**Column palletizer with a suction gripper**

**Who needs it, and why**
- Small carton converters and packing firms stack die-cut blanks and light cartons by hand. They want one machine that picks from a fixed point and builds a pile on a pallet.
- We expect to build 60 a year.

**The work**
- Payload: 15 kg besides the gripper.
- Blanks: 600 x 900 mm to 800 x 1,500 mm. The board leaks up to 3 normal litres a minute.
- Pile: from a pallet deck at 144 mm to 1,800 mm above the floor.
- Pick and pile centres: 1.2 to 1.7 m from the middle of the column's front face, anywhere across 150° in front of it.
- Vertical speed: 550 mm/s.
- Rate: four cycles a minute, each with a quarter turn between pick and pile, and a 500 mm rise and fall on each trip.
- The pile's heading stays the same through a job. The pallet stands on floor marks, which can be laid to suit.

**Site**
- Height up to 3.6 m; floor area up to 800 x 1,100 mm; mass up to 750 kg.
- Concrete floor, M16 anchors.
- Indoors, with card dust.
- Motors of the 220 V class, 2,650 W in all; air at 6 bar.
- Control cabinet and fence are supplied separately.

**Safety and standards**
- Category 1 stop to IEC 60204-1.
- After a stop or a loss of air, the load stays held until it can be lowered from full height.
- Gripper flange to ISO 9409-1-50-4-M6, so that other tools fit.

**Maker**
- A special-machine builder with welding, sawing, turning, grinding and a mill of about 1 m travel. Suppliers cast, forge, mould, print, laser-cut, bend and coat, and trade catalogues cover drives and pneumatics. Steel stock is in inch sizes.

# The design

## What the load does to a long arm

The furthest pile centre is 1.65 m from a shoulder that stands 293 mm before the column. I give the arm 1.9 m. With 15 kg of load, a 5 kg tool and estimated link masses, the shoulder carries (20 kg x 1.9 m + 20 kg x 1.2 m + 37 kg x 0.5 m) x 9.81 = 790 N m of tilt. That moment decides the layout.

| Choice | Options | Verdict |
|---|---|---|
| Arm | Two links swinging level on a lift | Chosen: bearings carry the 790 N m, and the motors only accelerate |
| | Arm that lifts by its shoulder | Its motor must hold 790 N m; a level shoulder needs about 240 N m at full load, and only in its ramps |
| | Gantry over pick point and pallet | Posts stand round the pallet |
| Lift | Chain with counterweight | Chosen |
| | Chain alone | 124 kg x 10.7 m/s² = 1,330 N, 83% of the drive's rating before friction |
| | 32 x 20 ball screw | Needs 1,650 rpm; over 2.3 m it whirls near 770 rpm |
| Load heading | Swivel clamped by hand | Chosen: heading is fixed for a job |
| | Fourth motor at the tip | 4 kg there adds 4 x 1.9² = 14 kg m² |

## A mast sized by what runs inside it

The column is 254 mm square tube with a 7.94 mm wall. Its bore of 238.1 mm takes the counterweight, which measures 235.2 mm over its plastic pads. The outside takes two size 30 rails, 190 mm apart. Bending stress is small: 1.2 kN m of static moment on a section modulus of 622,000 mm³ gives 2 MPa.

Four guide blocks stand in rows 300 mm apart. About 1.0 kN m on them gives 1,000 / 0.3 / 2 = 1.7 kN a block. The rails are 2,710 mm long: 2,165 mm of travel to the buffers' ends, 398 mm over the blocks, and 6 mm to spare above and 141 mm below.

Welding bends a mast, so the rail seats go on as 9.5 mm bar. The mast is stress-relieved and straightened to 1 mm, and the seats are then milled and ground in one plane. Each is three bars long, to suit the mill.

## Lifting against a counterweight

Ten slabs of 7.8 kg and two end plates of 8.3 kg, with rods and pads, make about 98 kg. The loaded carriage and arm weigh about 124 kg. The drive sees 26 x 9.81 + 222 x 0.92 = 460 N plus friction, against 1,600 N rated.

A 33-tooth sprocket lifts 629 mm a turn. At 550 mm/s it turns at 52.5 rpm, and the 1.5 kW motor at 2,625 rpm through a 50:1 worm gearbox. The duplex chain breaks at 58 kN, 48 times its 1.2 kN static load. There is no fall catch; a switch stops the lift when the chain slackens, but cannot hold a carriage whose chain has parted. This stays open: a catch must be added, or the risk assessment must show that nobody can stand below.

The gearbox hangs on the sprocket shaft. A rubber-bushed arm to the drive plate stops it turning, so shaft and gearbox need no exact alignment.

Two hydraulic buffers of 150 J each end the travel, against an estimated 84 J.

## Two joints from one set of parts

Both joints use a size 42 cycloidal reducer whose own bearings are rated at 1,660 N m of tilt, 2.1 times the shoulder's load. Housing, hub and cover are shared.

| Joint | Needed | Given |
|---|---|---|
| Shoulder | About 120 kg m² x 1.31 rad/s² = 157 N m; about 240 N m if the elbow ramps at the same time | 230 N m rated, 650 N m peak, from 750 W and 121:1 |
| Elbow | About 105 N m, its own ramp and the shoulder's together | 130 N m, from 400 W and 141:1 |

These are loaded ramps: above 5 kg the arm runs at half speed and takes 0.6 s to start or stop. The inner link is 127 x 88.9 x 4.76 mm tube, stressed to about 16 MPa at the cable hole near the shoulder. The outer is 76.2 mm square with a 3.2 mm wall, at about 14 MPa at the hole near the elbow. Even tripled at a hole's edge, 48 MPa is a fifth of S235's yield; fatigue of the drum welds is still to be worked out.

Polyurethane buffers meet the arm 3° past its working range. At the shoulder they take ½ x 120 x 1.57² = 148 J, or about 160 J with the motor's rotor, and each is rated at 250 J.

## Holding board sideways

Four cups with a 70 mm lip hold 4 x 3,848 mm² x 0.06 N/mm² = 924 N. In the ramps the load sees an estimated 4.5 m/s² sideways; at a friction of 0.5 this asks about 295 N, a factor of 3. In a power cut the brakes alone ask an estimated 460 N, a factor of 2. Lips of 56 mm would hold 590 N, a factor of only 1.3 then, and the load could fly off.

The cups stand on 460 x 720 mm, on sprung stems with 20 mm of travel inside their bushes. A check valve and a 0.88 l reservoir in the outer link keep vacuum when air fails. A latching air valve keeps its state through a stop.

## How each family is made at 60 a year

Sixty machines a year do not repay moulds or dies, and stock tube already has the shapes of mast and links. So the frame is cut stock and welds, machined where it must fit.

| Pieces | Material | Process and what it asks |
|---|---|---|
| Base, column, links, beam | S235 tube | Sawn; link ends coped to the drums; welded |
| Flanges, deck, carriage, drive plate | S235 plate | Laser; threads and seats cut afterwards |
| Rail seats | S235 bar | Milled and ground on the welded, straightened mast |
| Joint housings, hubs | S235 | Turned; seats and pilots finished after welding |
| Sprocket, its shaft | C45 | Turned, milled; teeth hardened, journals ground |
| Chain anchors, lug, tool clamp, spindle | S235, zinc plated | Turned or milled |
| Brackets, cable tray | S235 sheet | Laser and brake, one bend each |
| Suction frame | 6061-T6, anodised | Sawn bar and laser plate; light at the tip |
| Counterweight pads | Acetal | Milled strip, shimmed to the tube |

Bought: motors, gearbox, reducers, rails, blocks, pillow blocks, chain, buffers, switches, cable chain and pneumatics. Wipers on the blocks and seals at the joints keep card dust out.

## Lines over a lift and two swings

The arm's cables and air tube climb the column's back in split cleats to a tray at mid-height, then hang in a cable chain of 200 mm radius. Clamps grip them at both ends. One conduit loops over the shoulder and a smaller one over the elbow. Air reaches the ejector at the tip, so the vacuum lines are short.

## Building it lying down

1. Weld, stress-relieve, machine and paint the mast.
2. On trestles, fit rails, blocks and carriage.
3. Slide the counterweight in through the foot, fit the head drive and thread the chain over the braked sprocket.
4. Raise the mast onto the anchored base and bolt it from above.
5. Fit each joint's reducer and motor, then its link from below.
6. Fit tool, switches and lines; prove brakes and vacuum.

For a chain change, a 20 mm bar through the column parks the counterweight, and a hand hole gives access to its end of the chain. Joint grease is changed with the arm in place.

## Check against the brief

| Target | Verdict |
|---|---|
| 15 kg | Met by the workings above for lift, cups and the arm's static strength; open for its welds' fatigue, and missed by the swivel clamp in a power cut; cup grip to be tested on the customer's board |
| Blanks 600 x 900 mm | Size met: cups span 534 x 794 mm. Slots or cut-outs under the fixed cups would leak, so the buyer's blank drawings are needed |
| Blanks 800 x 1,500 mm | To be tested: ends reach 390 mm past the cup centres and may sag; if they drag, a longer frame is needed |
| Light cartons | Not shown: the four cups need a flat top of 534 x 794 mm, and the buyer has yet to give carton sizes |
| 144 to 1,800 mm | Met: lips travel from 114 to 2,159 mm |
| 1.2 to 1.7 m over 150° | Met: 907 to 1,649 mm from the shoulder, within 733 to 1,900 mm |
| 550 mm/s | Met, at 2,625 of 3,000 rpm |
| Four cycles a minute | To be tested; worked at 14.0 s of the 15 at worst: 6.0 lifting, 7.0 swinging (elbow through 231°, at 60°/s loaded and 120°/s empty, with 0.6 s of ramps each way), 1.0 gripping |
| Fixed heading | Met, with floor marks laid to suit |
| Height, floor area | Met: 3,242 mm; 680 x 970 mm over the anchor tabs |
| 750 kg | Met by estimate: 650 kg |
| 220 V, 2,650 W, 6 bar | Met: 1,500 + 750 + 400 W |
| M16 anchors | Met: 18 mm holes |
| ISO flange | Met: the tool pad is welded under the outer link, and its own face has the pilot bore, the four threads and the locating pin's 6 mm hole. Inside the tube its bore would begin 3.2 mm behind the face, where a short pilot hardly reaches it |
| Category 1 stop | To be tested with the cabinet |
| Load held without air | To be tested: at 0.19 bar the cups still hold 4 x 3,848 x 0.019 = 292 N, twice the load's weight. Down to there the reservoir alone lasts 0.88 l x (0.6 - 0.19) / 0.05 l/s = 7.2 s, against 4.5 s to lower. But 70 mm lips cover more board than 56 mm ones, and the leak may grow with their area, to 0.05 x 3,848 / 2,463 = 0.078 l/s, which leaves 0.88 x (0.6 - 0.19) / 0.078 = 4.6 s: no margin, least of all if a swing must stop first. A larger reservoir is needed, unless the leak proves smaller |

Limits and open points:
- Two joints fix position but not heading. The pallet must lie at the angle the arm brings, and turned patterns are impossible.
- If pick and pile lie on opposite sides, such as 45° each way, the arm passes through its stretched pose and needs 1.9 m clear, besides the load's own overhang.
- Folded far, tool and load can reach the column; only the controller prevents it. The zone for the largest load must be worked out and proved before release.
- In a power cut the brakes stop the arm harder: 1.5 N m x 141 = 212 N m at the elbow, on about 29 kg m², gives 7.3 rad/s². A 15 kg load of the largest size has 15 x (0.8² + 1.5²) / 12 = 3.6 kg m² about the swivel, and the gripper about 0.4, so the clamp needs an estimated 29 N m and has 24 N m: a miss. It may slip by some degrees, and the heading must then be set again before the next pick. The clamp must get a second or larger pinch screw, and is still to be tested.
- Very porous board shortens the vacuum reserve.

design.py (build123d, millimetres) builds the pieces and their assembly, and ends with product, the parts list, where each made piece names the folder of its shop programs. Its other words: bodies: what moves as one, the first standing still; joins: how the copies of a body hold; joints: a tree, each at 0 in the pose drawn; stops: copies that meet at the end of a range; couples: gears, screws, belts and cables; followers: pushed along until they touch; springs: their two ends; cables: drawn only; order: each copy with the way it comes from, and how far; show: about six seconds of the product at work; stands: false if it is held, hung or bolted down; mounted: what a wall, door or bench holds; yearly: how many are made in a year; spec: the ratings, loads, sizes and flows of such a product; drives: what moves each axis; tools: tool points with their payload. Part 1 of 5:

FILE: design.py
"""Single-column palletizer: chain lift with counterweight, two-link level arm, four-cup suction frame."""

from collections import namedtuple
from math import acos, atan2, cos, degrees, hypot, pi, radians, sin, sqrt, tan

from build123d import *


# ---------------------------------------------------------------- axes and pose
LIFT_UP, LIFT_DOWN, RUN_OUT = 970, 1075, 60  # the travel to each limit switch, and from there to the end of the buffer's stroke
HIGHEST, LOWEST = LIFT_UP + RUN_OUT, -LIFT_DOWN - RUN_OUT
SHOULDER_X, INNER_LINK, OUTER_LINK = -420, 900, 1000
SHOULDER_SWING, ELBOW_SWING, OVERRUN = 90, 135, 3  # the controller's range each way from the stretched arm, and the angle on to the buffers
SHOULDER_POSE, ELBOW_POSE, SWIVEL_POSE = 85.5, 100.5, -15.5
ELBOW_HOME = 100  # the bend at which the elbow's dog faces its switch
PAYLOAD = 15

# ---------------------------------------------------------------- base
BASE_W, BASE_D = 680, 780
BASE_TUBE, BASE_WALL = 82.55, 4.76
CROSS_L = BASE_W - 2 * BASE_TUBE
TAB_T, TAB_L, TAB_OUT, TAB_HOLE_OUT, ANCHOR_HOLE = 7.94, 180, 95, 60, 18  # holes for M16 floor anchors
DECK_T, DECK_HOLE, DECK_HOLE_AT = 9.53, 10, (277, 49)
FOOT, FOOT_R, FOOT_T, FOOT_BOLTS = 500, 30, 15.88, 380
PAD_T, PAD_GAP = 19.05, 0.2  # the pad is let into the deck and lies on two inner cross tubes
FRAME_TOP = TAB_T + BASE_TUBE
FOOT_Z = FRAME_TOP + PAD_T

# ---------------------------------------------------------------- column and rails
COLUMN, COLUMN_L = 254, 2885
COLUMN_WALL = 7.94
FACE = COLUMN / 2
COLUMN_Z = FOOT_Z + FOOT_T
HEAD_Z = COLUMN_Z + COLUMN_L
HEAD_T, HEAD_NOSE = 12.7, 57
CHAIN_SLOT, CHAIN_SLOT_END = 52, 37
LIFTING_HOLE, LIFTING_X, LIFTING_DOWN = 18, 100, 24
RELIEF_D, RELIEF_DOWN = 50, 18  # the sprocket's notch is drilled, as the column is longer than the mill
SEAT_W, SEAT_T, SEAT_ASIDE = 28.575, 5.9, 0.5
SEAT_STOCK = 9.525  # the bar as welded on; the mast is stress-relieved and straightened to 1 mm before both seats are cut in one plane
END_SEAT_HOLES, MIDDLE_SEAT_HOLES, SEAT_GAP = 11, 12, 2  # each seat is three bars, one for each reach of the mill, as the mast is longer than its travel
RAIL_W, RAIL_H, RAIL_L, RAIL_PITCH, RAIL_END = 28, 23, 2710, 80, 35  # size 30 low profile rail
RAIL_GAUGE, RAIL_Z, RAIL_SINK = 190, 200, 12
DATUM_PIN, DATUM_PIN_L, DATUM_FROM, DATUM_PITCH = 6, 20, 150, 480  # the near rail is pushed against a row of dowels, and the carriage sets the far one
PRESS_FIT = 0.02  # dowel holes are reamed so much under size
BLOCK_W, BLOCK_H, BLOCK_L, BLOCK_BODY, BLOCK_HOLES, BLOCK_ROWS = 60, 42, 98, 70, 40, 300
NIPPLE_UP, NIPPLE_L = 31, 26
STOP_OUT, STOP_T, STOP_L = 38.1, 25.4, 50
Buffer = namedtuple("Buffer", "d height stud stud_l")
ARM_BUFFER, ELBOW_BUFFER = Buffer(70, 70, 12, 18), Buffer(50, 45, 10, 12)
OIL_BUFFER_D, OIL_BUFFER_PITCH, OIL_BUFFER_L, OIL_STROKE = 25, 1.5, 130, 50  # the lift's two hydraulic buffers ride behind the carriage
OIL_ROD, OIL_PISTON, OIL_PISTON_L, OIL_SPRING_L, OIL_CAP_D, OIL_CAP_L, OIL_NUT, OIL_NUT_H = 8, 16, 12, 90, 22, 12, 30, 8

# ---------------------------------------------------------------- lift drive
CHAIN_PITCH, ROLLER, CHAIN_PIN, ROW_PITCH, PLATE_H = 19.05, 12.07, 5.72, 19.46, 16.1  # ISO 606 12B-2
CHAIN_INSIDE, CHAIN_PLATE, END_LINKS = 35.3, 1.75, 6
TEETH, TOOTH_W, TIP_D, SEAT_R, FLANK_R, SEAT_ANGLE = 33, 10.8, 209, 6.1, 30, 62
PITCH_R = CHAIN_PITCH / 2 / sin(pi / TEETH)
RIMS_W = ROW_PITCH + TOOTH_W
GROOVE_D, TOOTH_EASE, SPROCKET_HUB, SPROCKET_L = 178, 1.5, 70, 50
SPROCKET_X = -83
DRIVE_T, DRIVE_FRONT, DRIVE_BACK, DRIVE_SIDE = 15.88, -172, 80, 112
DRIVE_SCREWS = [(x, y) for x in (-155, 60) for y in (-45, 45)]
DRIVE_Z = HEAD_Z + HEAD_T
PILLOW_H, PILLOW_BOLTS, PILLOW_FOOT, PILLOW_Y, RING_IN, RING_OUT = 47.6, 127, 18, 85, 17.5, 25.4  # UCP207
SHAFT_Z = DRIVE_Z + DRIVE_T + PILLOW_H
SHAFT_D, SHAFT_FIT, COLLAR_D, SHAFT_NEAR = 35, 0.02, 43, -113
KEY_W, KEY_H, KEY_SUNK, KEY_TO = 10, 8, 5, 20.8  # DIN 6885 key for a 35 mm shaft
SPROCKET_KEY, GEARBOX_KEY = 45, 80
GEARBOX_Y, GEARBOX_W, GEARBOX_HUB, WORM_UP, WORM_FLANGE, GEARBOX_PCD = 280, 130, 140, 90, 129.5, 130  # size 90 worm gearbox
SHAFT_FAR = GEARBOX_Y + GEARBOX_HUB / 2 - 1
TORQUE_T, TORQUE_W, TORQUE_HOLE, TORQUE_ARM, TORQUE_EYE = 12.7, 160, 54, 170, 56  # the gearbox rides on the shaft, and a bushed arm alone keeps it from turning
MOUNT_D, MOUNT_L, MOUNT_BORE, MOUNT_CORE, MOUNT_CORE_L = 32, 20, 12, 18, 24  # the arm's rubber-metal bush
TORQUE_LUG_W, TORQUE_LUG_T, TORQUE_LUG_H = 50.8, 25.4, 70
TORQUE_X, TORQUE_Y = SPROCKET_X + TORQUE_ARM, GEARBOX_Y - (GEARBOX_W + TORQUE_T + MOUNT_CORE_L) / 2
EAR_W, EAR_OVER, EAR_ROOT = 74, 6, 50  # the drive plate's ear under the torque lug
KEEPER_T, KEEPER_W, KEEPER_H, KEEPER_GAP = 25.4, 44.45, 60, 3  # stands behind the chain, so that it cannot climb the teeth
SLEEVE_D, SLEEVE_BORE = 44, 35.3
SLEEVE_L = GEARBOX_Y - GEARBOX_HUB / 2 - PILLOW_Y - RING_OUT
WASHER_D, WASHER_T = 48, 4.76
WORM_RATIO, SHOULDER_RATIO, ELBOW_RATIO = 50, 121, 141
CHAIN_FRONT, CHAIN_REAR = SPROCKET_X - PITCH_R, SPROCKET_X + PITCH_R
ANCHOR_D, ANCHOR_T, ANCHOR_NOSE, ANCHOR_HEAD, ANCHOR_SHANK, ANCHOR_SLOT = 34.5, 16, 8, 30, 85, (4.2, 18)

# ---------------------------------------------------------------- counterweight, inside the column
SLAB_W, SLAB_D, SLAB_T, SLABS = 190, 210, 25.4, 10
END_PLATE, TIE_ROD, TIE_Y, WEIGHT_Z, ANCHOR_IN = 206, 350, 70, 1300, 22
SLIDER_L, SLIDER_T, SLIDER_HOLES, SLIDER_EASE = 150, 12.7, 60, 3
SEAM_W, SEAM_DEEP = 80, 4  # each pad straddles the middle of its wall, where the tube's seam runs
SHIM_T = 1.9  # one under each pad, to suit the tube's bore and leave 1 to 2 mm of play a side
WEIGHT_H = (SLABS + 2) * SLAB_T
PARK_HOLE, PARK_Z = 20.5, WEIGHT_Z - LOWEST - 13  # a 20 mm bar through the column bears the weight while the chain is changed
ACCESS_HOLE, ACCESS_Z = 117.4, 2815  # hand hole to the parked weight's connecting link, nuts and upper pads, under a hub cover

# ---------------------------------------------------------------- carriage
CARRIAGE_Z, CARRIAGE_T, CARRIAGE_UP, CARRIAGE_DOWN = 1675, 15.88, 203, 240
CARRIAGE_BACK = -FACE - SEAT_T - BLOCK_H
CARRIAGE_FRONT = CARRIAGE_BACK - CARRIAGE_T
LAND_T, LAND_PLAY = 3.17, 0.5  # the blocks' lanes are milled after welding; the land between them is the near blocks' datum
NOTCH_W, NOTCH_FROM = 64, 85
RIB_H, RIB_T, RIB_L, RIB_Y, RIB_MID = 31.75, 12.7, 280, 48, -35
STRIKERS_APART, BUFFER_NOSE = 200, 35  # between the two bars that hold the lift's buffers, and from each bar's middle to its buffer's nose
LUG_W, LUG_H, LUG_FLANGE, LUG_TONGUE, LUG_NOSE, LUG_BOLTS, LUG_UP, ANCHOR_UP = 124, 30, 16, 48, 23, 96, 135, 197
BEAM, BEAM_WALL, BEAM_UP = 95.25, 4.76, 55  # leaves 6.4 mm of the drum above and below for the fillet weld
BEAM_BEVEL = 3.5  # weld bevel of 45 degrees round both ends of the beam

# ---------------------------------------------------------------- arm joints: shoulder and elbow share their pieces
DRUM_D, DRUM_H, DRUM_GAP, SHOULDER_Z = 168.3, 110, 7, 1562
COPE_R = DRUM_D / 2 + 0.1
CASE_D, CASE_T, CASE_SEAT, CASE_PILOT, CASE_PCD, CASE_SCREWS = 159, 24, 18.5, 130, 145, 16  # size 42 cycloidal reducer
OUTPUT_D, OUTPUT_PILOT, OUTPUT_PCD, OUTPUT_SCREWS, DOWEL = 118, 50, 92, 9, 8
RECESS_D, RECESS_H, WEB_T, HUB_BORE, SPIGOT_H, DOG_DOWN = 157, 20, 16, 148, 4, 10
COVER_T, COVER_PCD = 1.9, 158
ADAPTER_D, ADAPTER_T, ADAPTER_SPIGOT, ADAPTER_SCREWS = 158, 10, 10, 6
CORD, GLAND_W, GLAND_DEEP = 2, 2.65, 1.55  # O-rings and their grooves
PILOT_FIT, MILLED_FIT, LEAD_IN = 0.04, 0.12, 0.5  # play of the tool's pilot and of the hub's spigot
CENTRING_FIT = 0.02  # play of the reducer's, the adapter's and the motor's pilot, which together hold the input gear within 0.03 of the axis
VENT_R = 57  # grease goes in and out by a plug in the middle of the hub, below the reducer, and a plug in the adapter vents it from above
GREASE_ROOM, GREASE_WAY, GREASE_WAYS_PCD, OUTPUT_SEAL = 8, 6, 37, 60  # the output's pilot recess, the ways from it through the three cranks, and the O-ring round it
Servo = namedtuple("Servo", "frame flange body rear_l rear_in cap_d cap_l pilot pcd screw shaft shaft_l key plugs plug_d plug_l core brake_l")
LIFT_SERVO = Servo(130, 14, 205, 90, 8, 100, 48, 110, 145, 8, 22, 55, 6, (175, 228), 30, 30, 65, 50)
SHOULDER_SERVO = Servo(100, 12, 145, 30, 0, 76, 40, 95, 115, 8, 19, 35, 6, (122, 164), 24, 38, 50, 45)
SHOULDER_PLUGS, SIDE_SCREW_UP = 195, 50  # the way that the shoulder motor's plugs face, and the screw in its side
PLUG_ANGLE_L = 30  # both are angled to the far side, so that their leads stay inside the conduit's swing
ELBOW_SERVO = Servo(60, 8, 100, 30, 0, 58, 25, 50, 70, 5, 14, 30, 5, (32, 62), 22, 18, 35, 32)
GEAR_SLEEVE, GEAR_SCREW_DOWN = 32, 20

# ---------------------------------------------------------------- links
INNER_W, INNER_H, INNER_WALL, INNER_DOWN = 127, 88.9, 4.76, 13  # leaves 7.1 mm of each drum under the tube for the fillet weld
OUTER_TUBE, OUTER_WALL, OUTER_DOWN, OUTER_OVER = 76.2, 3.175, 6, 60  # leaves 5 mm of the hub above the tube for the fillet weld
LARGE_CONDUIT, SMALL_CONDUIT = 27, 21
LARGE_GROMMET, ELBOW_GROMMET, SMALL_GROMMET = (36, LARGE_CONDUIT, INNER_WALL), (36, SMALL_CONDUIT, INNER_WALL), (30, SMALL_CONDUIT, OUTER_WALL)  # hole, bore and wall
BOOT_R, BOOT_WALL, SHOULDER_BOOT_ANGLE, ELBOW_BOOT_ANGLE = 36, 3, 45, 30  # the angled boots in which both conduits end
SHOULDER_BOOT_LEAN, ELBOW_BOOT_LEAN = -95, 180  # the way that each leans, from its link's length; the elbow's faces the drum, so that its conduit clears the inner link at both ends of the swing
INNER_WAYS, INNER_UNDER = [(160, 0), (770, 28), (770, -28)], 670
CLAMPED = {"elbow": (2, -6), "elbow encoder": (2, 7), "earth": (-10, 1)}  # where these leads pass the clamp beside the elbow
OUTER_ENTRY, OUTER_EXIT = 145, 790
CHECK_W, CHECK_T, CHECK_R = 76.2, 19.05, 170  # the shoulder's buffers stand on two pads, and meet the inner link's sides
CHECK_OUT, CHECK_ANGLE = INNER_W / 2 + ARM_BUFFER.height, SHOULDER_SWING + OVERRUN
YOKE_T, YOKE_ROOT, YOKE_TIP, YOKE_DOWN = 12.7, 240, 25, 14  # carries the pads on the carriage
WEDGE_T, WEDGE_H, WEDGE_MEETS, PLUG_ROOM, PLUG_ROOM_DEEP = 38.1, 88.9, 130, 24, 20  # the elbow's buffers meet the outer link's sides
WEDGE_ANGLE, WEDGE_OUT = 180 - ELBOW_SWING - OVERRUN, OUTER_TUBE / 2 + ELBOW_BUFFER.height
WEDGE_R, WEDGE_HALF, _ = Vector(WEDGE_MEETS, -WEDGE_OUT).rotate(Axis.Z, WEDGE_ANGLE)
BULKHEAD_T, BULKHEAD_X, BULKHEAD_GAP, BULKHEAD_VENT = 6.35, 120, 0.2, 10  # backs the outer link's walls where the buffers strike

# ---------------------------------------------------------------- tool
TOOL_PCD, TOOL_PILOT, TOOL_PIN, TOOL_PIN_DEEP = 50, 31.5, 6, 10  # ISO 9409-1-50-4-M6 tool flange
TOOL_PAD_L, TOOL_PAD_W, TOOL_PAD_T = 90, 63, 12.7
SPINDLE_D, SPINDLE_FLANGE, SPINDLE_FLANGE_T, SPINDLE_PILOT_H, END_FLOAT = 25, 68, 8, 9, 0.4
CLAMP_W, CLAMP_H, CLAMP_SLIT, PINCH_X, JAW_FROM, JAW_W, JAW_R = 74, 18.5, 2, 21, 6, 20, 8.5
CLAMP_FIT = 0.01  # the spindle's shank is h7 in the clamp's H7 bore, so that the pinch screw has little play to close
CLAMP_SCREWS = [(-28, -28), (-28, 28), (28, 28)]  # round the spindle; the fourth corner is the free jaw
SWIVEL_FROM, SWIVEL_TO = -45, 135  # half a turn gives the frame every heading, and keeps its two tall loops away from the link
STOP_PIN, STOP_PIN_L, TRACK_R, TRACK_W, TRACK_DEEP = 4, 12, 19, 5.4, 4.2  # the pin and the groove that end the swivel
CUPS_X, CUPS_Y = 460, 720
BAR_W, BAR_T, CROSS_BAR_L, STEM_HOLE = 38.1, 6.35, 520, 12.5
SPOKE, SPOKE_FROM, SPOKE_SCREWS, SPOKE_LANDS = 19.05, 45, (60, 105), 150
SPOKE_R, SPOKE_ANGLE = hypot(SPOKE_LANDS, CUPS_Y / 2), degrees(atan2(CUPS_Y / 2, SPOKE_LANDS))
CENTRE_W, CENTRE_L, CENTRE_T = 160, 236, 9.53
SPOKE_TIES, TIE_W, TIE_T = (200, 300), 4.8, 1.2
SPINDLE_L = CLAMP_H + CENTRE_T + 2 * END_FLOAT
MANIFOLD_W, MANIFOLD_L, MANIFOLD_H, MANIFOLD_X, GALLERY = 25.4, 90, 19.05, 62, 6
MANIFOLD_PORTS, MANIFOLD_SCREWS = (-24, -8, 8, 24), [(-8, -22), (-8, 22)]
G18, G18_PITCH = 9.728, 0.907  # ISO 228 G1/8 ports
STEM_D, BUSH_L, BUSH_UP, SPRING_L, STEM_TRAVEL, STEM_FOOT = 8, 50, 6.5, 43, 20, 12
PISTON_D, PISTON_L, BUSH_CAP = 9.4, 6, 8  # the rod slides inside its bush, so that nothing rises above the frame
CUP_D, CUP_H, CUP_TUBE = 74, 26, 6  # the lips seal on 70 mm
EJECTOR_L, EJECTOR_H, EJECTOR_T, EJECTOR_X, EJECTOR_UP, EJECTOR_SCREWS = 85, 40, 26, 1005, 15, 50
TANK_D, TANK_L, TANK_CAP, TANK_WALL = 54, 490, 20, 2  # the vacuum reserve lies inside the outer link, against its far wall
TANK_X, TANK_UP, TANK_PORTS = 238, 7, 22  # it slides in from the tip
CHECK_VALVE_L, RELEASE_D, RELEASE_L = 32, 30, 50
CARD_T = 4
CARD = [(-345, -725), (-220, -735), (-330, -780), (-330, -830), (-225, -795), (125, -750), (190, -660), (315, -630), (380, -265),
        (340, 430), (200, 430), (200, 620), (-290, 620), (-290, 305), (-165, 295), (-305, 170), (-310, -345), (-290, -355)]
CARD_SLOTS, CARD_SLOT_W = [((-312, -349), (-154, -285)), ((-305, -97), (-181, -62))], 6

# ---------------------------------------------------------------- brackets, switches and wiring
Angle = namedtuple("Angle", "foot leg width t r")
SENSOR_ANGLE, SENSOR_UP, SENSOR_L, SENSOR_GAP = Angle(32, 36, 32, 3.04, 3.2), 24, 50, 2
SENSOR_X, SENSOR_NOSE, LIMITS_Z = -118, 25, (442, 2868)
FLAG_ANGLE, FLAG_SCREWS = Angle(46, 35, 100, 3.04, 3.2), 25
FLAGS_UP = (LIMITS_Z[0] + LIFT_DOWN + FLAG_ANGLE.width / 2 - CARRIAGE_Z, LIMITS_Z[1] - LIFT_UP - FLAG_ANGLE.width / 2 - CARRIAGE_Z)
SLACK_ANGLE, SLACK_SCREWS = Angle(68, 54, 24, 3.04, 3.2), (44, 60)  # its switch sees the chain's third link while that stands taut
SLACK_Y, SLACK_UP = CHAIN_INSIDE / 2 + CHAIN_PLATE + SENSOR_GAP + SENSOR_NOSE, ANCHOR_UP + 2.5 * CHAIN_PITCH - CARRIAGE_UP
CLIPS_Z = (485, 1077, 1652, 1930, 2838)
TRAY_ANGLE, TRAY_X, TRAY_TOP = Angle(224, 25, 600, 3.04, 3.2), 284, 1790
TRAY_SCREWS = [(199, y) for y in (-270, -90, 90, 270)]
HANGER_ANGLE, HANGER_SCREWS, HANGER_Z = Angle(32, 113, 110, 3.04, 3.2), [(20, -35), (20, 35)], 1720
CARRIER_ANGLE, CARRIER_TOP, CARRIER_WING, CARRIER_STEP = Angle(257, 75, 104, 4.76, 5), 1812, 69, 132
CARRIER_SCREWS, CARRIER_WAY, WAYS_APART, CONDUIT_OUT = [(147, -100), (232, -100)], 46, 48, 46
ECHAIN_H, ECHAIN_W, ECHAIN_R, ECHAIN_Y, ECHAIN_LINKS, ECHAIN_SIDE, ECHAIN_BAR = 35, 91, 200, 190, 11, 8, 5
END_LINK_L, END_LINK_HOLES, FIXED_END_Z, MOVING_END_Z, BEND_Z = 70, 40, 1700, 1665, 1040
RELIEF_UP = 55  # a clamp grips every line just above each end link
MOVING_X = CARRIAGE_FRONT + ECHAIN_H / 2
FIXED_X = MOVING_X + 2 * ECHAIN_R
BOX_W, BOX_H, BOX_D, BOX_WALL, BOX_Y, BOX_Z, LID_T = 220, 140, 54, 4, 18, 422, 6
BOX_SCREWS = [(x, y) for x in (-70, 70) for y in (-45, 45)]
LID_SCREWS = [(x, y) for x in (-103, 103) for y in (-63, 63)]
GLAND_PITCH, GLAND_OUT, STRIP_SCREWS = 28.5, 30, 176
GLANDS_UP = [GLAND_PITCH * (k - 3) for k in range(7)]  # M20 and M16 in turn
GLANDS_DOWN = GLANDS_UP[:3]
Gland = namedtuple("Gland", "thread across length bore")
SMALL_GLAND, LARGE_GLAND, TWIN_HOLES = Gland(16, 19, 22, 10.2), Gland(20, 24, 26, 14.2), {"signals": -2.5, "pressure": 4}
TERMINALS_W, TERMINAL_L, TERMINAL_H, TERMINALS = 162, 30, 34, 36  # miniature blocks
SOCKET_SCREWS = [(x, y) for x in (-16, 16) for y in (-41.5, 41.5)]  # size 10B bulkhead housing
SOCKET_X = 40  # the socket faces down, so that the cabinet's plug hangs behind the column, clear of the cable chain
# Each line's diameter. The motor cables are screened, with three phases, earth and a brake pair
LINES = {"lift": 13.5, "lift encoder": 6, "shoulder": 12, "shoulder encoder": 6, "elbow": 10, "elbow encoder": 6, "signals": 6, "pressure": 4, "air": 8, "earth": 4}
LINE_GAP, CLEAT_L = 3, 16
Cleat = namedtuple("Cleat", "lines screws height up")
BACK_CLEAT = Cleat(list(LINES)[:-1], 112, 18, 8)  # on the column's back
CHAIN_CLEAT = Cleat(["earth", "air", "signals", "elbow encoder", "elbow", "shoulder encoder", "shoulder"], 86, 30, ECHAIN_H / 2)  # at both ends of the cable chain
CLEATS_Z, CLEAT_Y = (800, 1250, 1700, 2150, 2550, 2900), -15
REGULATOR_Y, REGULATOR_Z, REGULATOR_SCREWS, EARTH_Y, EARTH_Z = 85, 1000, 28, BOX_Y + GLANDS_DOWN[2], 250
BOND_X, BOND_Z, CARRIAGE_EARTHS, LINK_EARTH = 27, 1830, [(-100, 23), (-100, 39)], (690, -28)  # studs of the wires that earth carriage and arm, one for each lug
BOX_EARTH, LID_EARTH, EARTH_BOSS, LID_BOSS_H = (-12, 42), (2, -42), 16, 8
LUG_T, TOOTHED_T = 1, 0.7  # the toothed washer lies under its lug, on a spot that is masked from paint
VALVE_UP, VALVE_T, VALVE_SCREWS = 62, 22, 36
SPLITTER_X, SPLITTER_T, SPLITTER_SCREWS = 150, 18, 84
SPLITTER_TRUNK, SPLITTER_PORTS = (-26, 0), [(x, y) for y in (-7.5, 7.5) for x in (-4, 11, 26)]

# ---------------------------------------------------------------- holes
X, Y, Z = Vector(1, 0, 0), Vector(0, 1, 0), Vector(0, 0, 1)
ON_FLOOR, HANGING = (Align.CENTER, Align.CENTER, Align.MIN), (Align.CENTER, Align.CENTER, Align.MAX)
COARSE = {3: 0.5, 4: 0.7, 5: 0.8, 6: 1, 8: 1.25, 10: 1.5, 12: 1.75, 14: 2, 16: 2}
CLEAR = {3: 3.4, 4: 4.5, 5: 5.5, 6: 6.6, 8: 9, 10: 11, 12: 13.5, 16: 17.5}
Drilled = namedtuple("Drilled", "at along d depth pitch blind sink reamed", defaults=(0, False, 0, False))


def plain(d, depth, along, points, **more):
    return [Drilled(Vector(p), along, d, depth, **more) for p in points]


def tapped(d, depth, along, points, pitch=None, **more):
    return plain(d, depth, along, points, pitch=pitch or COARSE[d], **more)


def core_of(hole):
    """Diameter and depth of the drilled hole: a blind thread is drilled three pitches deeper."""
    return round(hole.d - hole.pitch + 1e-3, 1) if hole.pitch else hole.d, hole.depth + 3 * hole.pitch * hole.blind


def drill(holes):
    """Takes the holes out of the part that is being built."""
    cutters = []
    for hole in holes:
        mouth, (core, deep) = Plane(hole.at, z_dir=hole.along), core_of(hole)
        side = [(0, 0), (hole.sink / 2, 0), (hole.d / 2, (hole.sink - hole.d) / 2)] if hole.sink else [(0, 0), (hole.d / 2, 0)]
        side += [(hole.d / 2, hole.depth)] + [(core / 2, hole.depth), (core / 2, deep)] * (deep > hole.depth)
        side += [(0, deep + hole.blind * core / 2 / tan(radians(59)))]
        cutters.append(mouth * Solid.revolve(Face(Wire.make_polygon([(r, 0, z) for r, z in side])), 360, Axis.Z))
    add(cutters, mode=Mode.SUBTRACT)


def ring_of(d, count, z=0, start=0):
    return [(d / 2 * cos(a := radians(start + 360 * k / count)), d / 2 * sin(a), z) for k in range(count)]


def level(points, z):
    return [(x, y, z) for x, y in points]


def half_section(*points):
    """The half section (radius, z) of a round piece, to be revolved about Z."""
    return Face(Wire.make_polygon([(r, 0, z) for r, z in points]))


def turned(outside, inside=None):
    """The half section between an outer and an inner contour, which both rise along z; without an inner one it is solid."""
    return half_section(*outside, *(inside or [(0, outside[0][1]), (0, outside[-1][1])])[::-1])


def groove(root, rim, start, width):
    return half_section((root, start), (rim, start), (rim, start + width), (root, start + width))


def tube_section(w, h, wall, plane):
    with BuildSketch(plane) as section:
        RectangleRounded(w, h, 2 * wall)
        RectangleRounded(w - 2 * wall, h - 2 * wall, wall, mode=Mode.SUBTRACT)
    return section.sketch


def angle_section(a):
    """A bent angle: the foot lies on z = 0 along +x, the leg stands at x = 0."""
    with BuildSketch(Plane.XZ) as section:
        Polygon((0, 0), (a.foot, 0), (a.foot, a.t), (a.t, a.t), (a.t, a.leg), (0, a.leg), align=None)
        fillet(section.vertices().sort_by_distance((0, 0, 0))[0], a.r + a.t)
        fillet(section.vertices().sort_by_distance((a.t, a.t, 0))[0], a.r)
    return section.sketch


FOOT_POINTS = [(FOOT_BOLTS * (i / 3 - 0.5), FOOT_BOLTS * (j / 3 - 0.5)) for i in range(4) for j in range(4) if {i, j} & {0, 3}]
RAIL_STEPS = range(RAIL_END, RAIL_L, RAIL_PITCH)
RAILS_Y = (-RAIL_GAUGE / 2, RAIL_GAUGE / 2)
BLOCK_POINTS = [(i * BLOCK_HOLES / 2, j * BLOCK_HOLES / 2) for i in (-1, 1) for j in (-1, 1)]
BLOCKS = [(y, z) for y in RAILS_Y for z in (-BLOCK_ROWS / 2, BLOCK_ROWS / 2)]
SENSOR_SCREWS = [(22, -9), (22, 9)]
HOME_BRACKET_X = DRUM_D / 2 + 6 + SENSOR_GAP + SENSOR_NOSE


# ================================================================ base
def make_side_tube():
    with BuildPart() as tube:
        extrude(tube_section(BASE_TUBE, BASE_TUBE, BASE_WALL, Plane.XZ), BASE_D / 2, both=True)
    return tube.part


CROSS_TUBE_HOLES = plain(6, BASE_WALL, Z, [(0, 0, -BASE_TUBE / 2)])  # weld vent


def make_cross_tube():
    with BuildPart() as tube:
        extrude(tube_section(BASE_TUBE, BASE_TUBE, BASE_WALL, Plane.YZ), CROSS_L / 2, both=True)
        drill(CROSS_TUBE_HOLES)
    return tube.part


def make_deck():
    with BuildPart() as deck:
        with BuildSketch():
            RectangleRounded(BASE_W, BASE_D, 5)
            RectangleRounded(FOOT + 2 * PAD_GAP, FOOT + 2 * PAD_GAP, FOOT_R + PAD_GAP, mode=Mode.SUBTRACT)
            with Locations(DECK_HOLE_AT):
                Circle(DECK_HOLE / 2, mode=Mode.SUBTRACT)
        extrude(amount=DECK_T)
    return deck.part


BASE_PAD_HOLES = tapped(16, PAD_T, -Z, level(FOOT_POINTS, PAD_T))


def make_base_pad():
    with BuildPart() as pad:
        with BuildSketch():
            RectangleRounded(FOOT, FOOT, FOOT_R)
        extrude(amount=PAD_T)
        drill(BASE_PAD_HOLES)
    return pad.part


def make_anchor_tab():
    with BuildPart() as tab:
        with BuildSketch():
            with Locations((0, TAB_OUT - TAB_L / 2)):
                RectangleRounded(BASE_TUBE, TAB_L, 3)
            with Locations((0, TAB_HOLE_OUT)):
                Circle(ANCHOR_HOLE / 2, mode=Mode.SUBTRACT)
        extrude(amount=TAB_T)
    return tab.part


# ================================================================ column
FOOT_HOLES = plain(CLEAR[16], FOOT_T, -Z, level(FOOT_POINTS, FOOT_T))


def make_foot_flange():
    with BuildPart() as flange:
        with BuildSketch():
            RectangleRounded(FOOT, FOOT, FOOT_R)
            RectangleRounded(COLUMN - 2 * COLUMN_WALL, COLUMN - 2 * COLUMN_WALL, COLUMN_WALL, mode=Mode.SUBTRACT)  # the counterweight goes in here
        extrude(amount=FOOT_T)
        drill(FOOT_HOLES)
    return flange.part


def in_wall(d, along, points):
    """Tapped holes through the column's wall, at heights above the floor."""
    return tapped(d, COLUMN_WALL, along, [(x, y, z - COLUMN_Z) for x, y, z in points])


SERVICE_HOLES = [*[hole for s in (-1, 1) for hole in plain(PARK_HOLE, COLUMN_WALL, -s * X, [(s * FACE, 0, PARK_Z - COLUMN_Z)])],
                 *plain(ACCESS_HOLE, COLUMN_WALL, -Y, [(CHAIN_REAR, FACE, ACCESS_Z - COLUMN_Z)])]
DATUM_Y = RAILS_Y[0] + (RAIL_W + DATUM_PIN) / 2
DATUM_HOLES = plain(DATUM_PIN - PRESS_FIT, COLUMN_WALL, X, [(-FACE, DATUM_Y, RAIL_Z + z - COLUMN_Z) for z in range(DATUM_FROM, RAIL_L, DATUM_PITCH)], reamed=True)
COLUMN_HOLES = [
    *in_wall(8, X, [(-FACE, y, RAIL_Z + z) for y in RAILS_Y for z in RAIL_STEPS]),
    *in_wall(4, Y, [(SENSOR_X + x, -FACE, z + dz) for z in LIMITS_Z for x, dz in SENSOR_SCREWS] + [(0, -FACE, z) for z in CLIPS_Z]),
    *in_wall(6, -Y, [(TRAY_X - x, FACE, TRAY_TOP - TRAY_ANGLE.width / 2 + z) for x, z in TRAY_SCREWS] + [(BOND_X, FACE, BOND_Z)]),
    *in_wall(5, -X, [(FACE, BOX_Y + y, BOX_Z + z) for y, z in BOX_SCREWS] + [(FACE, CLEAT_Y + s * BACK_CLEAT.screws / 2, z) for z in CLEATS_Z for s in (-1, 1)]),
    *in_wall(5, -X, [(FACE, REGULATOR_Y + s * REGULATOR_SCREWS / 2, REGULATOR_Z + 35) for s in (-1, 1)]),
    *in_wall(6, -X, [(FACE, EARTH_Y, EARTH_Z)]),
    *[hole for s in (-1, 1) for hole in plain(LIFTING_HOLE, COLUMN_WALL, -s * Y, [(LIFTING_X, s * FACE, COLUMN_L - LIFTING_DOWN)])],
    *plain(RELIEF_D, COLUMN_WALL, X, [(-FACE, 0, COLUMN_L - RELIEF_DOWN)]),
    *in_wall(5, -Y, [(CHAIN_REAR + x, FACE, ACCESS_Z + z) for x, z, _ in ring_of(COVER_PCD, 4, start=45)]),
    *SERVICE_HOLES, *DATUM_HOLES,
]


def make_column():
    with BuildPart() as column:
        extrude(tube_section(COLUMN, COLUMN, COLUMN_WALL, Plane.XY), COLUMN_L)
        drill(COLUMN_HOLES)
    return column.part


def seat_threads(count):
    return tapped(8, SEAT_T, -Z, [(RAIL_PITCH * (k - (count - 1) / 2), 0, SEAT_T) for k in range(count)])


def make_seat_bar(count):
    with BuildPart() as seat:
        with Locations((0, -SEAT_ASIDE)):
            Box(count * RAIL_PITCH - SEAT_GAP, SEAT_W, SEAT_T, align=ON_FLOOR)
        drill(seat_threads(count))
    return seat.part


def make_rail_seat():
    return make_seat_bar(END_SEAT_HOLES)


def make_middle_rail_seat():
    return make_seat_bar(MIDDLE_SEAT_HOLES)


def make_lift_stop():
    with BuildPart() as stop:
        Box(STOP_OUT, STOP_L, STOP_T)
    return stop.part


def chain_slot():
    with BuildSketch() as slot:
        with Locations((CHAIN_SLOT_END, 0)):
            RectangleRounded(2 * COLUMN, CHAIN_SLOT, 10, align=(Align.MAX, Align.CENTER))
    return slot.sketch


HEAD_PLATE_HOLES = tapped(12, HEAD_T, -Z, level(DRIVE_SCREWS, HEAD_T))


def make_head_plate():
    with BuildPart() as plate:
        with BuildSketch():
            with Locations((-HEAD_NOSE / 2, 0)):
                RectangleRounded(COLUMN + HEAD_NOSE, COLUMN, 2 * COLUMN_WALL)
        extrude(amount=HEAD_T)
        extrude(chain_slot(), HEAD_T, mode=Mode.SUBTRACT)
        drill(HEAD_PLATE_HOLES)
    return plate.part


def rail_section(grow=0.0):
    with BuildSketch(Plane.YZ) as section:
        half, top = RAIL_W / 2 + grow, RAIL_H + grow
        side = [(half, 0), (half, 6), (half - 3.5, 9), (half - 3.5, 13), (half, 16), (half, top - 3), (half - 3, top)]
        Polygon(*side, *[(-y, z) for y, z in side[::-1]], align=None)
    return section.sketch


RAIL_HOLES = plain(CLEAR[8], RAIL_H - RAIL_SINK, -Z, [(x, 0, RAIL_H - RAIL_SINK) for x in RAIL_STEPS])


def make_rail():
    with BuildPart() as rail:
        extrude(rail_section(), RAIL_L)
        drill(plain(14, RAIL_SINK, Z, [hole.at for hole in RAIL_HOLES]))
        drill(RAIL_HOLES)
    return rail.part


GUIDE_BLOCK_HOLES = tapped(8, 11, -Z, level(BLOCK_POINTS, BLOCK_H), blind=True)
NIPPLE_THREAD = tapped(6, 8, -X, [(BLOCK_L / 2, 0, NIPPLE_UP)])


def make_guide_block():
    with BuildPart() as block:
        with Locations((0, 0, BLOCK_H)):
            Box(BLOCK_BODY, BLOCK_W, BLOCK_H - 10, align=HANGING)
        with Locations((0, 0, BLOCK_H - 1)):
            Box(BLOCK_L - 4, BLOCK_W - 2, BLOCK_H - 11, align=HANGING)  # end caps
            with Locations((0, 0, -3)):
                Box(BLOCK_L, BLOCK_W - 8, BLOCK_H - 14, align=HANGING)  # wipers
        extrude(rail_section(0.04), BLOCK_L, both=True, mode=Mode.SUBTRACT)
        drill(GUIDE_BLOCK_HOLES + NIPPLE_THREAD)
    return block.part


def make_grease_nipple():
    with BuildPart() as nipple:
        revolve(turned([(3, -5), (3, 0), (2.8, 0), (2.8, NIPPLE_L - 9), (4, NIPPLE_L - 9), (4, NIPPLE_L - 1.5), (2.5, NIPPLE_L)]), Axis.Z)
        extrude(hexagon(7), 4)
    return nipple.part


# ================================================================ lift drive
DRIVE_PLATE_HOLES = plain(CLEAR[12], DRIVE_T, -Z, level(DRIVE_SCREWS, DRIVE_T))
DRIVE_PLATE_THREADS = tapped(14, DRIVE_T, -Z, [(SPROCKET_X + i * PILLOW_BOLTS / 2, j * PILLOW_Y, DRIVE_T) for i in (-1, 1) for j in (-1, 1)])


def make_drive_plate():
    inner, outer, end = TORQUE_X - EAR_W / 2, TORQUE_X + EAR_W / 2, TORQUE_Y + EAR_OVER
    with BuildPart() as plate:
        with BuildSketch() as outline:
            Polygon((DRIVE_FRONT, -DRIVE_SIDE), (DRIVE_BACK, -DRIVE_SIDE), (DRIVE_BACK, DRIVE_SIDE - EAR_ROOT), (outer, DRIVE_SIDE), (outer, end), (inner, end),
                    (inner - EAR_ROOT, DRIVE_SIDE), (DRIVE_FRONT, DRIVE_SIDE), align=None)
            fillet(outline.vertices(), 4)
        extrude(amount=DRIVE_T)
        extrude(chain_slot(), DRIVE_T, mode=Mode.SUBTRACT)
        drill(DRIVE_PLATE_HOLES + DRIVE_PLATE_THREADS)
    return plate.part


def make_chain_keeper():
    with BuildPart() as keeper:
        Box(KEEPER_T, KEEPER_W, KEEPER_H, align=ON_FLOOR)
    return keeper.part


TORQUE_LUG_THREAD = tapped(12, TORQUE_LUG_T, -Y, [(0, TORQUE_LUG_T / 2, PILLOW_H)])


def make_torque_lug():
    with BuildPart() as lug:
        Box(TORQUE_LUG_W, TORQUE_LUG_T, TORQUE_LUG_H, align=ON_FLOOR)
        drill(TORQUE_LUG_THREAD)
    return lug.part


TORQUE_PLATE_HOLES = plain(CLEAR[10], TORQUE_T, -Z, ring_of(GEARBOX_PCD, 4, TORQUE_T, 45))
TORQUE_PLATE_BORE = plain(MOUNT_D, TORQUE_T, -Z, [(TORQUE_ARM, 0, TORQUE_T)], sink=MOUNT_D + 2 * LEAD_IN, reamed=True)


def make_torque_plate():
    flank = acos((TORQUE_W - TORQUE_EYE) / 2 / TORQUE_ARM)
    tangents = [(x + d / 2 * cos(flank), d / 2 * sin(flank)) for x, d in ((0, TORQUE_W), (TORQUE_ARM, TORQUE_EYE))]
    below = [(x, -y) for x, y in tangents]
    with BuildPart() as plate:
        with BuildSketch():
            with BuildLine():
                ThreePointArc(tangents[0], (-TORQUE_W / 2, 0), below[0])
                Line(*below)
                ThreePointArc(below[1], (TORQUE_ARM + TORQUE_EYE / 2, 0), tangents[1])
                Line(*tangents)
            make_face()
            Circle(TORQUE_HOLE / 2, mode=Mode.SUBTRACT)
        extrude(amount=TORQUE_T)
        drill(TORQUE_PLATE_HOLES + TORQUE_PLATE_BORE)
    return plate.part


def make_torque_bush():
    """The rubber in its steel jacket, which is pressed into the arm."""
    with BuildPart() as bush:
        Cylinder(MOUNT_D / 2 + PRESS_FIT, MOUNT_L)
        chamfer(bush.edges().filter_by(GeomType.CIRCLE), LEAD_IN)
        Cylinder(MOUNT_CORE / 2, MOUNT_L, mode=Mode.SUBTRACT)
    return bush.part


def make_torque_bush_core():
    with BuildPart() as core:
        Cylinder(MOUNT_CORE / 2, MOUNT_CORE_L)
        Cylinder(MOUNT_BORE / 2 + 0.1, MOUNT_CORE_L, mode=Mode.SUBTRACT)
    return core.part


SHAFT_R, COLLAR_FROM, COLLAR_TO, UNDERCUT_W, UNDERCUT_DEEP = (SHAFT_D - SHAFT_FIT) / 2, RIMS_W / 2, PILLOW_Y - RING_IN, 3, 0.4
SHAFT_KEYS = [(COLLAR_FROM - SPROCKET_L / 2 - 2, SPROCKET_KEY), (GEARBOX_Y, GEARBOX_KEY)]  # middle and length
SHAFT_HOLES = tapped(10, 24, -Z, [(0, 0, SHAFT_FAR)], blind=True, sink=11)
UNDERCUTS, CENTRE_HOLE = (COLLAR_FROM - UNDERCUT_W, COLLAR_TO), 6


def shaft_outside(stock=0):
    r, ease = SHAFT_R + stock, 1 + stock
    return [(r - ease, SHAFT_NEAR), (r, SHAFT_NEAR + ease), (r, COLLAR_FROM), (COLLAR_D / 2, COLLAR_FROM), (COLLAR_D / 2, COLLAR_TO), (r, COLLAR_TO), (r, SHAFT_FAR - ease), (r - ease, SHAFT_FAR)]


def make_sprocket_shaft():
    with BuildPart() as shaft:
        revolve(turned(shaft_outside()), Axis.Z)
        for start in UNDERCUTS:
            revolve(groove(SHAFT_R - UNDERCUT_DEEP, SHAFT_D, start, UNDERCUT_W), Axis.Z, mode=Mode.SUBTRACT)
        with BuildSketch(Plane.YZ.offset(SHAFT_D / 2 - KEY_SUNK)):
            for middle, length in SHAFT_KEYS:
                with Locations((0, middle)):
                    SlotOverall(length, KEY_W, rotation=90)
        extrude(amount=KEY_H, mode=Mode.SUBTRACT)
        drill(SHAFT_HOLES)
        with Locations((0, 0, SHAFT_NEAR)):
            Cone(CENTRE_HOLE / 2, 0, CENTRE_HOLE / 2, align=ON_FLOOR, mode=Mode.SUBTRACT)
    return shaft.part


def make_key(length):
    with BuildPart() as key:
        with BuildSketch():
            SlotOverall(length - 0.1, KEY_W - 0.02)
        extrude(amount=KEY_H)
    return key.part


def tooth_gap():
    """ISO 606 gap on +x: the roller's seat and two flanks, which run on past the tips."""
    a = radians(SEAT_ANGLE)
    way = Vector(-cos(a), sin(a))
    start, centre = Vector(PITCH_R, 0) + way * SEAT_R, Vector(PITCH_R, 0) + way * (SEAT_R + FLANK_R)
    middle, end = (centre - way.rotate(Axis.Z, turn) * FLANK_R for turn in (10, 20))
    flip = lambda p: (p.X, -p.Y)
    with BuildSketch() as gap:
        with BuildLine():
            ThreePointArc(flip(start), (PITCH_R - SEAT_R, 0), start)
            ThreePointArc(start, middle, end)
            Line(end, flip(end))
            ThreePointArc(flip(end), flip(middle), flip(start))
        make_face()
    return gap.sketch


SET_SCREW_Z = (RIMS_W + SPROCKET_L) / 2
SPROCKET_HOLES = [hole for way in (X, Y) for hole in tapped(8, (SPROCKET_HUB - SHAFT_D) / 2 + 1, -way, [way * SPROCKET_HUB / 2 + Z * SET_SCREW_Z])]
TIP_R, EASED_R = TIP_D / 2, TIP_D / 2 - TOOTH_EASE
SPROCKET_OUTSIDE = [(EASED_R, 0), (TIP_R, TOOTH_EASE), (TIP_R, RIMS_W - TOOTH_EASE), (EASED_R, RIMS_W), (SPROCKET_HUB / 2, RIMS_W), (SPROCKET_HUB / 2, SPROCKET_L - 1), (SPROCKET_HUB / 2 - 1, SPROCKET_L)]


def sprocket_bore(stock=0):
    r, ease = SHAFT_D / 2 - stock, 1 + stock
    return [(r + ease, 0), (r, ease), (r, SPROCKET_L - ease), (r + ease, SPROCKET_L)]


def make_sprocket():
    with BuildPart() as sprocket:
        revolve(turned(SPROCKET_OUTSIDE, sprocket_bore()), Axis.Z)
        revolve(half_section((TIP_R, TOOTH_W - TOOTH_EASE), (EASED_R, TOOTH_W), (GROOVE_D / 2, TOOTH_W), (GROOVE_D / 2, ROW_PITCH), (EASED_R, ROW_PITCH), (TIP_R, ROW_PITCH + TOOTH_EASE)),
                Axis.Z, mode=Mode.SUBTRACT)  # between the two rows of teeth
        gap = tooth_gap()
        with BuildSketch():
            with PolarLocations(0, TEETH):
                add(gap)
        extrude(amount=RIMS_W, mode=Mode.SUBTRACT)
        Box(KEY_TO, KEY_W, SPROCKET_L, align=(Align.MIN, Align.CENTER, Align.MIN), mode=Mode.SUBTRACT)
        drill(SPROCKET_HOLES)
    return sprocket.part


SLEEVE_OUTSIDE, SLEEVE_INSIDE = ([(r + ease, 0), (r, LEAD_IN), (r, SLEEVE_L - LEAD_IN), (r + ease, SLEEVE_L)] for r, ease in ((SLEEVE_D / 2, -LEAD_IN), (SLEEVE_BORE / 2, LEAD_IN)))


def make_shaft_sleeve():
    with BuildPart() as sleeve:
        revolve(turned(SLEEVE_OUTSIDE, SLEEVE_INSIDE), Axis.Z)
    return sleeve.part


def make_end_washer():
    with BuildPart() as washer:
        with BuildSketch():
            Circle(WASHER_D / 2)
            Circle(CLEAR[10] / 2, mode=Mode.SUBTRACT)
        extrude(amount=WASHER_T)
    return washer.part


PILLOW_HOLES = plain(17, PILLOW_FOOT, -Y, [(s * PILLOW_BOLTS / 2, PILLOW_FOOT - PILLOW_H, 0) for s in (-1, 1)])
PILLOW_RING_HOLES = tapped(8, 7, -Y, [(0, 23.5, RING_OUT - 6)])

def make_pillow_block():
    with BuildPart() as block:
        with BuildSketch(Plane.XZ.offset(PILLOW_H - PILLOW_FOOT)):
            RectangleRounded(167, 48, 10)
        extrude(amount=PILLOW_FOOT)
        with BuildSketch():
            Circle(46.5)
            Rectangle(93, 30, align=(Align.CENTER, Align.MAX))
        extrude(amount=15, both=True)
        with Locations(Plane.ZX.offset(45)):
            Cylinder(4, 12, align=ON_FLOOR)  # grease nipple
        revolve(half_section((0, -16), (36, -16), (36, -10), (23.55, -10), (23.55, -5.05), (28.5, -5.05), (28.5, 5.05), (23.55, 5.05), (23.55, 10), (36, 10), (36, 16), (0, 16)), Axis.Z, mode=Mode.SUBTRACT)
        Cylinder(23.55, 50, mode=Mode.SUBTRACT)
        with BuildSketch(Plane.XZ.offset(PILLOW_H - PILLOW_FOOT)):
            with GridLocations(PILLOW_BOLTS, 0, 2, 1):
                SlotOverall(20, PILLOW_HOLES[0].d)
        extrude(amount=PILLOW_FOOT, mode=Mode.SUBTRACT)
    return block.part


def make_pillow_ring():
    with BuildPart() as ring:
        revolve(half_section((SHAFT_D / 2, -RING_IN), (23.5, -RING_IN), (23.5, -5), (28.45, -5), (28.45, 5), (23.5, 5), (23.5, RING_OUT), (SHAFT_D / 2, RING_OUT)), Axis.Z)
        drill(PILLOW_RING_HOLES)
    return ring.part


# The gearbox's output lies along z, and its worm along x above it.
GEARBOX_THREADS = [*tapped(10, 20, -Z, ring_of(GEARBOX_PCD, 8, GEARBOX_W / 2), blind=True),
                   *tapped(8, 14, X, [(-WORM_FLANGE, WORM_UP + y, z) for y, z, _ in ring_of(LIFT_SERVO.pcd, 4, start=45)])]
WORM_AXIS = Plane((-WORM_FLANGE, WORM_UP, 0), x_dir=Z, z_dir=X)
WORM_R, WHEEL_R = 18, 71.5


def make_gearbox_case():
    with BuildPart() as case:
        with BuildSketch():
            with Locations((0, 16)):
                RectangleRounded(206, 238, 14)
        extrude(amount=55, both=True)
        Cylinder(80, GEARBOX_W)
        with Locations((0, 135), (0, -103)), GridLocations(24, 0, 6, 1):
            Box(14, 16, 120, mode=Mode.SUBTRACT)  # cooling fins
        with Locations((103, -20), (-103, -20)):
            Box(16, 110, 70, mode=Mode.SUBTRACT)  # between the feet
        with BuildSketch(WORM_AXIS):
            RectangleRounded(LIFT_SERVO.frame, LIFT_SERVO.frame, 8)
        extrude(amount=14)
        with Locations(WORM_AXIS):
            Cylinder(44, 240, align=ON_FLOOR)
            Cylinder(LIFT_SERVO.pilot / 2, 6, align=ON_FLOOR, mode=Mode.SUBTRACT)
            Cylinder(WORM_R + 0.05, 225, align=ON_FLOOR, mode=Mode.SUBTRACT)
            with Locations((0, 0, 69.95)):
                Cylinder(WORM_R + 8, 12.1, align=ON_FLOOR, mode=Mode.SUBTRACT)
        Cylinder(WHEEL_R + 6, 40.1, mode=Mode.SUBTRACT)
        Cylinder(25.05, GEARBOX_W, mode=Mode.SUBTRACT)
        drill(GEARBOX_THREADS)
    return case.part


def make_gearbox_wheel():
    with BuildPart() as wheel:
        Cylinder(25, GEARBOX_HUB)
        Cylinder(WHEEL_R, 40)
        Cylinder(SHAFT_D / 2, GEARBOX_HUB, mode=Mode.SUBTRACT)
        Box(KEY_TO, KEY_W, GEARBOX_HUB, align=(Align.MIN, Align.CENTER, Align.CENTER), mode=Mode.SUBTRACT)
    return wheel.part


def shaft_socket(servo, deep):
    """Cuts the keyed bore for a servo's shaft, from z = 0 down."""
    Cylinder(servo.shaft / 2, deep, align=HANGING, mode=Mode.SUBTRACT)
    Box(servo.key, servo.shaft / 2 + servo.key / 2, deep, align=(Align.CENTER, Align.MIN, Align.MAX), mode=Mode.SUBTRACT)


def make_gearbox_worm():
    with BuildPart() as worm:
        revolve(half_section((0, -8), (WORM_R, -8), (WORM_R, -70), (WORM_R + 7, -70), (WORM_R + 7, -82), (WORM_R, -82), (WORM_R, -222), (0, -222)), Axis.Z)
        shaft_socket(LIFT_SERVO, LIFT_SERVO.shaft_l + 2)
    return worm.part


# A servo's flange face is z = 0 and its shaft points down; its plugs face +x.
def servo_holes(servo):
    return plain(CLEAR[servo.screw], servo.flange, -Z, ring_of(servo.pcd, 4, servo.flange, 45))


def rotor_section(s, journal=0.0, gap=0.0):
    """Shaft, front bearing, magnet rotor, brake disc and encoder disc; grown by the gaps, the room for them."""
    r, race, core, disc = s.shaft / 2 + gap, s.shaft / 2 + 6 + journal, s.core / 2 + gap, s.cap_d / 4 + gap
    core_end, encoder = s.body - s.brake_l, s.body + s.cap_l / 2
    steps = [(r, -s.shaft_l, 2 - journal), (race, 2 - journal, 12 + journal), (r, 12 + journal, 20 - gap), (core, 20 - gap, core_end + gap)]
    steps += [(r, core_end + gap, s.body - 24 - gap), (s.frame / 3 + gap, s.body - 24 - gap, s.body - 18 + gap)]
    steps += [(s.shaft / 2 + journal, steps[-1][2], encoder - gap), (disc, encoder - gap, encoder + 2 + gap)]
    return half_section((0, -s.shaft_l), *[(radius, z) for radius, *ends in steps for z in ends], (0, steps[-1][2]))


def plug_corner(s):
    return s.frame / 2 + s.plug_l - s.plug_d


SIDE_SCREW_THREAD = tapped(4, 10, -Y, [(0, SHOULDER_SERVO.frame / 2 - 1, SIDE_SCREW_UP)])


def make_servo_case(s, threads=(), angled=False):
    flute = CLEAR[s.screw] / 2 + 3.2
    with BuildPart() as case:
        with BuildSketch():
            RectangleRounded(s.frame, s.frame, s.frame / 16)
        extrude(amount=s.flange)
        seams = (s.flange, s.flange + 2, s.flange + 14, s.body - s.rear_l, s.body)  # flange, front shield, stator and the brake's housing
        for start, end, inset in zip(seams, seams[1:], (1.5, 0, 1, s.rear_in)):
            with BuildSketch(Plane.XY.offset(start)):
                Rectangle(s.frame - 2 * inset, s.frame - 2 * inset)
                with GridLocations(pitch := s.pcd / sqrt(2) - 2 * flute + s.frame, pitch, 2, 2):
                    RectangleRounded(s.frame, s.frame, flute, mode=Mode.SUBTRACT)
            extrude(amount=end - start)
        with Locations((0, 0, s.body)):
            Cylinder(s.cap_d / 2, s.cap_l, align=ON_FLOOR)
        chamfer(case.edges().sort_by(Axis.Z)[-1], s.cap_l / 6)
        Cylinder((s.pilot - CENTRING_FIT) / 2, 3, align=HANGING)
        for z in s.plugs:
            with Locations(Plane((0, 0, z), z_dir=X)):
                Cylinder(s.plug_d / 2, s.frame / 2 + s.plug_l - 8, align=ON_FLOOR)
                Cylinder(s.plug_d / 2 - 4, s.frame / 2 + s.plug_l, align=ON_FLOOR)
            if angled:
                with Locations(Plane((plug_corner(s), 0, z), z_dir=-Y)):
                    Cylinder(s.plug_d / 2 - 2, PLUG_ANGLE_L, align=ON_FLOOR)
        revolve(rotor_section(s, 0.04, 0.6), Axis.Z, mode=Mode.SUBTRACT)
        drill([*servo_holes(s), *threads])
    return case.part


def make_servo_rotor(s):
    with BuildPart() as rotor:
        revolve(rotor_section(s), Axis.Z)
        with Locations((0, 0, -10)):
            Box(s.key - 0.02, s.shaft / 2 + s.key / 2 - 0.3, s.shaft_l - 12, align=(Align.CENTER, Align.MIN, Align.MAX))  # the shaft's key
    return rotor.part


# The anchor's origin is the middle of the chain's last pin.
ANCHOR_THREAD, ANCHOR_NECK, ANCHOR_RELIEF, ANCHOR_CENTRE = 16, 13, 4, 4
ANCHOR_SHOULDER = ANCHOR_NOSE - ANCHOR_HEAD
ANCHOR_END = ANCHOR_SHOULDER - ANCHOR_SHANK
CHAIN_ANCHOR_HOLES = plain(5.8, ANCHOR_D, -Y, [(0, ANCHOR_D / 2, 0)])
ANCHOR_OUTSIDE = [(ANCHOR_NECK / 2, ANCHOR_END), (ANCHOR_THREAD / 2, ANCHOR_END + (ANCHOR_THREAD - ANCHOR_NECK) / 2), (ANCHOR_THREAD / 2, ANCHOR_SHOULDER),
                  (ANCHOR_D / 2, ANCHOR_SHOULDER), (ANCHOR_D / 2, ANCHOR_NOSE)]


def make_chain_anchor():
    with BuildPart() as anchor:
        revolve(turned(ANCHOR_OUTSIDE), Axis.Z)
        revolve(groove(ANCHOR_NECK / 2, ANCHOR_THREAD, ANCHOR_SHOULDER - ANCHOR_RELIEF, ANCHOR_RELIEF), Axis.Z, mode=Mode.SUBTRACT)
        with Locations((0, 0, ANCHOR_END)):
            Cone(ANCHOR_CENTRE / 2, 0, ANCHOR_CENTRE / 2, align=ON_FLOOR, mode=Mode.SUBTRACT)
        with Locations((0, 0, ANCHOR_NOSE)):
            with GridLocations(ANCHOR_T + ANCHOR_D, 0, 2, 1):
                Box(ANCHOR_D, ANCHOR_D, ANCHOR_HEAD, align=HANGING, mode=Mode.SUBTRACT)
            Box(ANCHOR_D, *ANCHOR_SLOT, align=HANGING, mode=Mode.SUBTRACT)  # for the chain's middle plates
        drill(CHAIN_ANCHOR_HOLES)
    return anchor.part


def make_chain_end():
    """The last links of the lift chain, with its connecting link."""
    outer = [(-CHAIN_INSIDE / 2 - CHAIN_PLATE, CHAIN_PLATE), (-1.85, 3.7), (CHAIN_INSIDE / 2, CHAIN_PLATE)]
    inner = [(row * ROW_PITCH / 2 + side * 6.75 - 0.9, 1.8) for row in (-1, 1) for side in (-1, 1)]
    with BuildSketch() as link:
        with Locations((0, 0), (0, CHAIN_PITCH)):
            Circle(PLATE_H / 2)
        Rectangle(PLATE_H - 4.5, CHAIN_PITCH, align=(Align.CENTER, Align.MIN))
    with BuildPart() as chain:
        with Locations([Plane((0, 0, k * CHAIN_PITCH), z_dir=Y) for k in range(END_LINKS + 1)]):
            Cylinder(CHAIN_PIN / 2, CHAIN_INSIDE + 6)
        for first, plates in enumerate((outer, inner)):
            for start, thick in plates:
                with BuildSketch(Plane.XZ.offset(start)):
                    with Locations([(0, k * CHAIN_PITCH) for k in range(first, END_LINKS, 2)]):
                        add(link.sketch)
                extrude(amount=thick)
        with Locations([Plane((0, row * ROW_PITCH / 2, k * CHAIN_PITCH), z_dir=Y) for row in (-1, 1) for k in range(1, END_LINKS + 1)]):
            Cylinder(ROLLER / 2, 11.3)
    return chain.part


# ================================================================ counterweight
def tie_holes(x):
    return plain(CLEAR[16], SLAB_T, -Z, [(x, -TIE_Y, SLAB_T), (x, TIE_Y, SLAB_T)])


def make_weight_slab():
    with BuildPart() as slab:
        with BuildSketch():
            RectangleRounded(SLAB_W, SLAB_D, 12)
        extrude(amount=SLAB_T)
        drill(tie_holes(0))
    return slab.part


WEIGHT_PLATE_THREADS = [
    *tapped(16, SLAB_T, -Z, [(CHAIN_REAR, 0, SLAB_T)]),
    *[hole for way in (X, Y, -X, -Y) for hole in tapped(5, 19, -way, [way * END_PLATE / 2 + Z.cross(way) * s * SLIDER_HOLES / 2 + Z * SLAB_T / 2 for s in (-1, 1)], blind=True)],
]


def make_weight_plate():
    with BuildPart() as plate:
        with BuildSketch():
            RectangleRounded(END_PLATE, END_PLATE, 12)
        extrude(amount=SLAB_T)
        drill(tie_holes(CHAIN_REAR) + WEIGHT_PLATE_THREADS)
    return plate.part


SLIDER_SUNK = 0.5  # the screws' heads lie below the floor of the seam's way
WEIGHT_PAD_HOLES = plain(CLEAR[5], SLIDER_T - SEAM_DEEP, -Z, [(s * SLIDER_HOLES / 2, 0, SLIDER_T - SEAM_DEEP) for s in (-1, 1)], sink=11.2 + 2 * SLIDER_SUNK)


def make_weight_pad():
    with BuildPart() as pad:
        Box(SLIDER_L, SLAB_T, SLIDER_T, align=ON_FLOOR)
        chamfer(pad.edges().filter_by(Axis.X).group_by(Axis.Z)[-1], SLIDER_EASE)
        with Locations((0, 0, SLIDER_T)):
            Box(SEAM_W, SLAB_T, SEAM_DEEP, align=HANGING, mode=Mode.SUBTRACT)
        drill(WEIGHT_PAD_HOLES)
    return pad.part


def make_pad_shim():
    with BuildPart() as shim:
        with BuildSketch():
            RectangleRounded(SLIDER_L, SLAB_T - 1, 2)
            with GridLocations(SLIDER_HOLES, 0, 2, 1):
                Circle(CLEAR[5] / 2, mode=Mode.SUBTRACT)
        extrude(amount=SHIM_T)
    return shim.part


# ================================================================ carriage
# The blocks' lanes are z = 0; the plate's x runs across the column toward the viewer, and its y runs up.
CARRIAGE_HOLES = plain(CLEAR[8], CARRIAGE_T, -Z, [(x + i, y + j, CARRIAGE_T) for x, y in BLOCKS for i, j in BLOCK_POINTS])
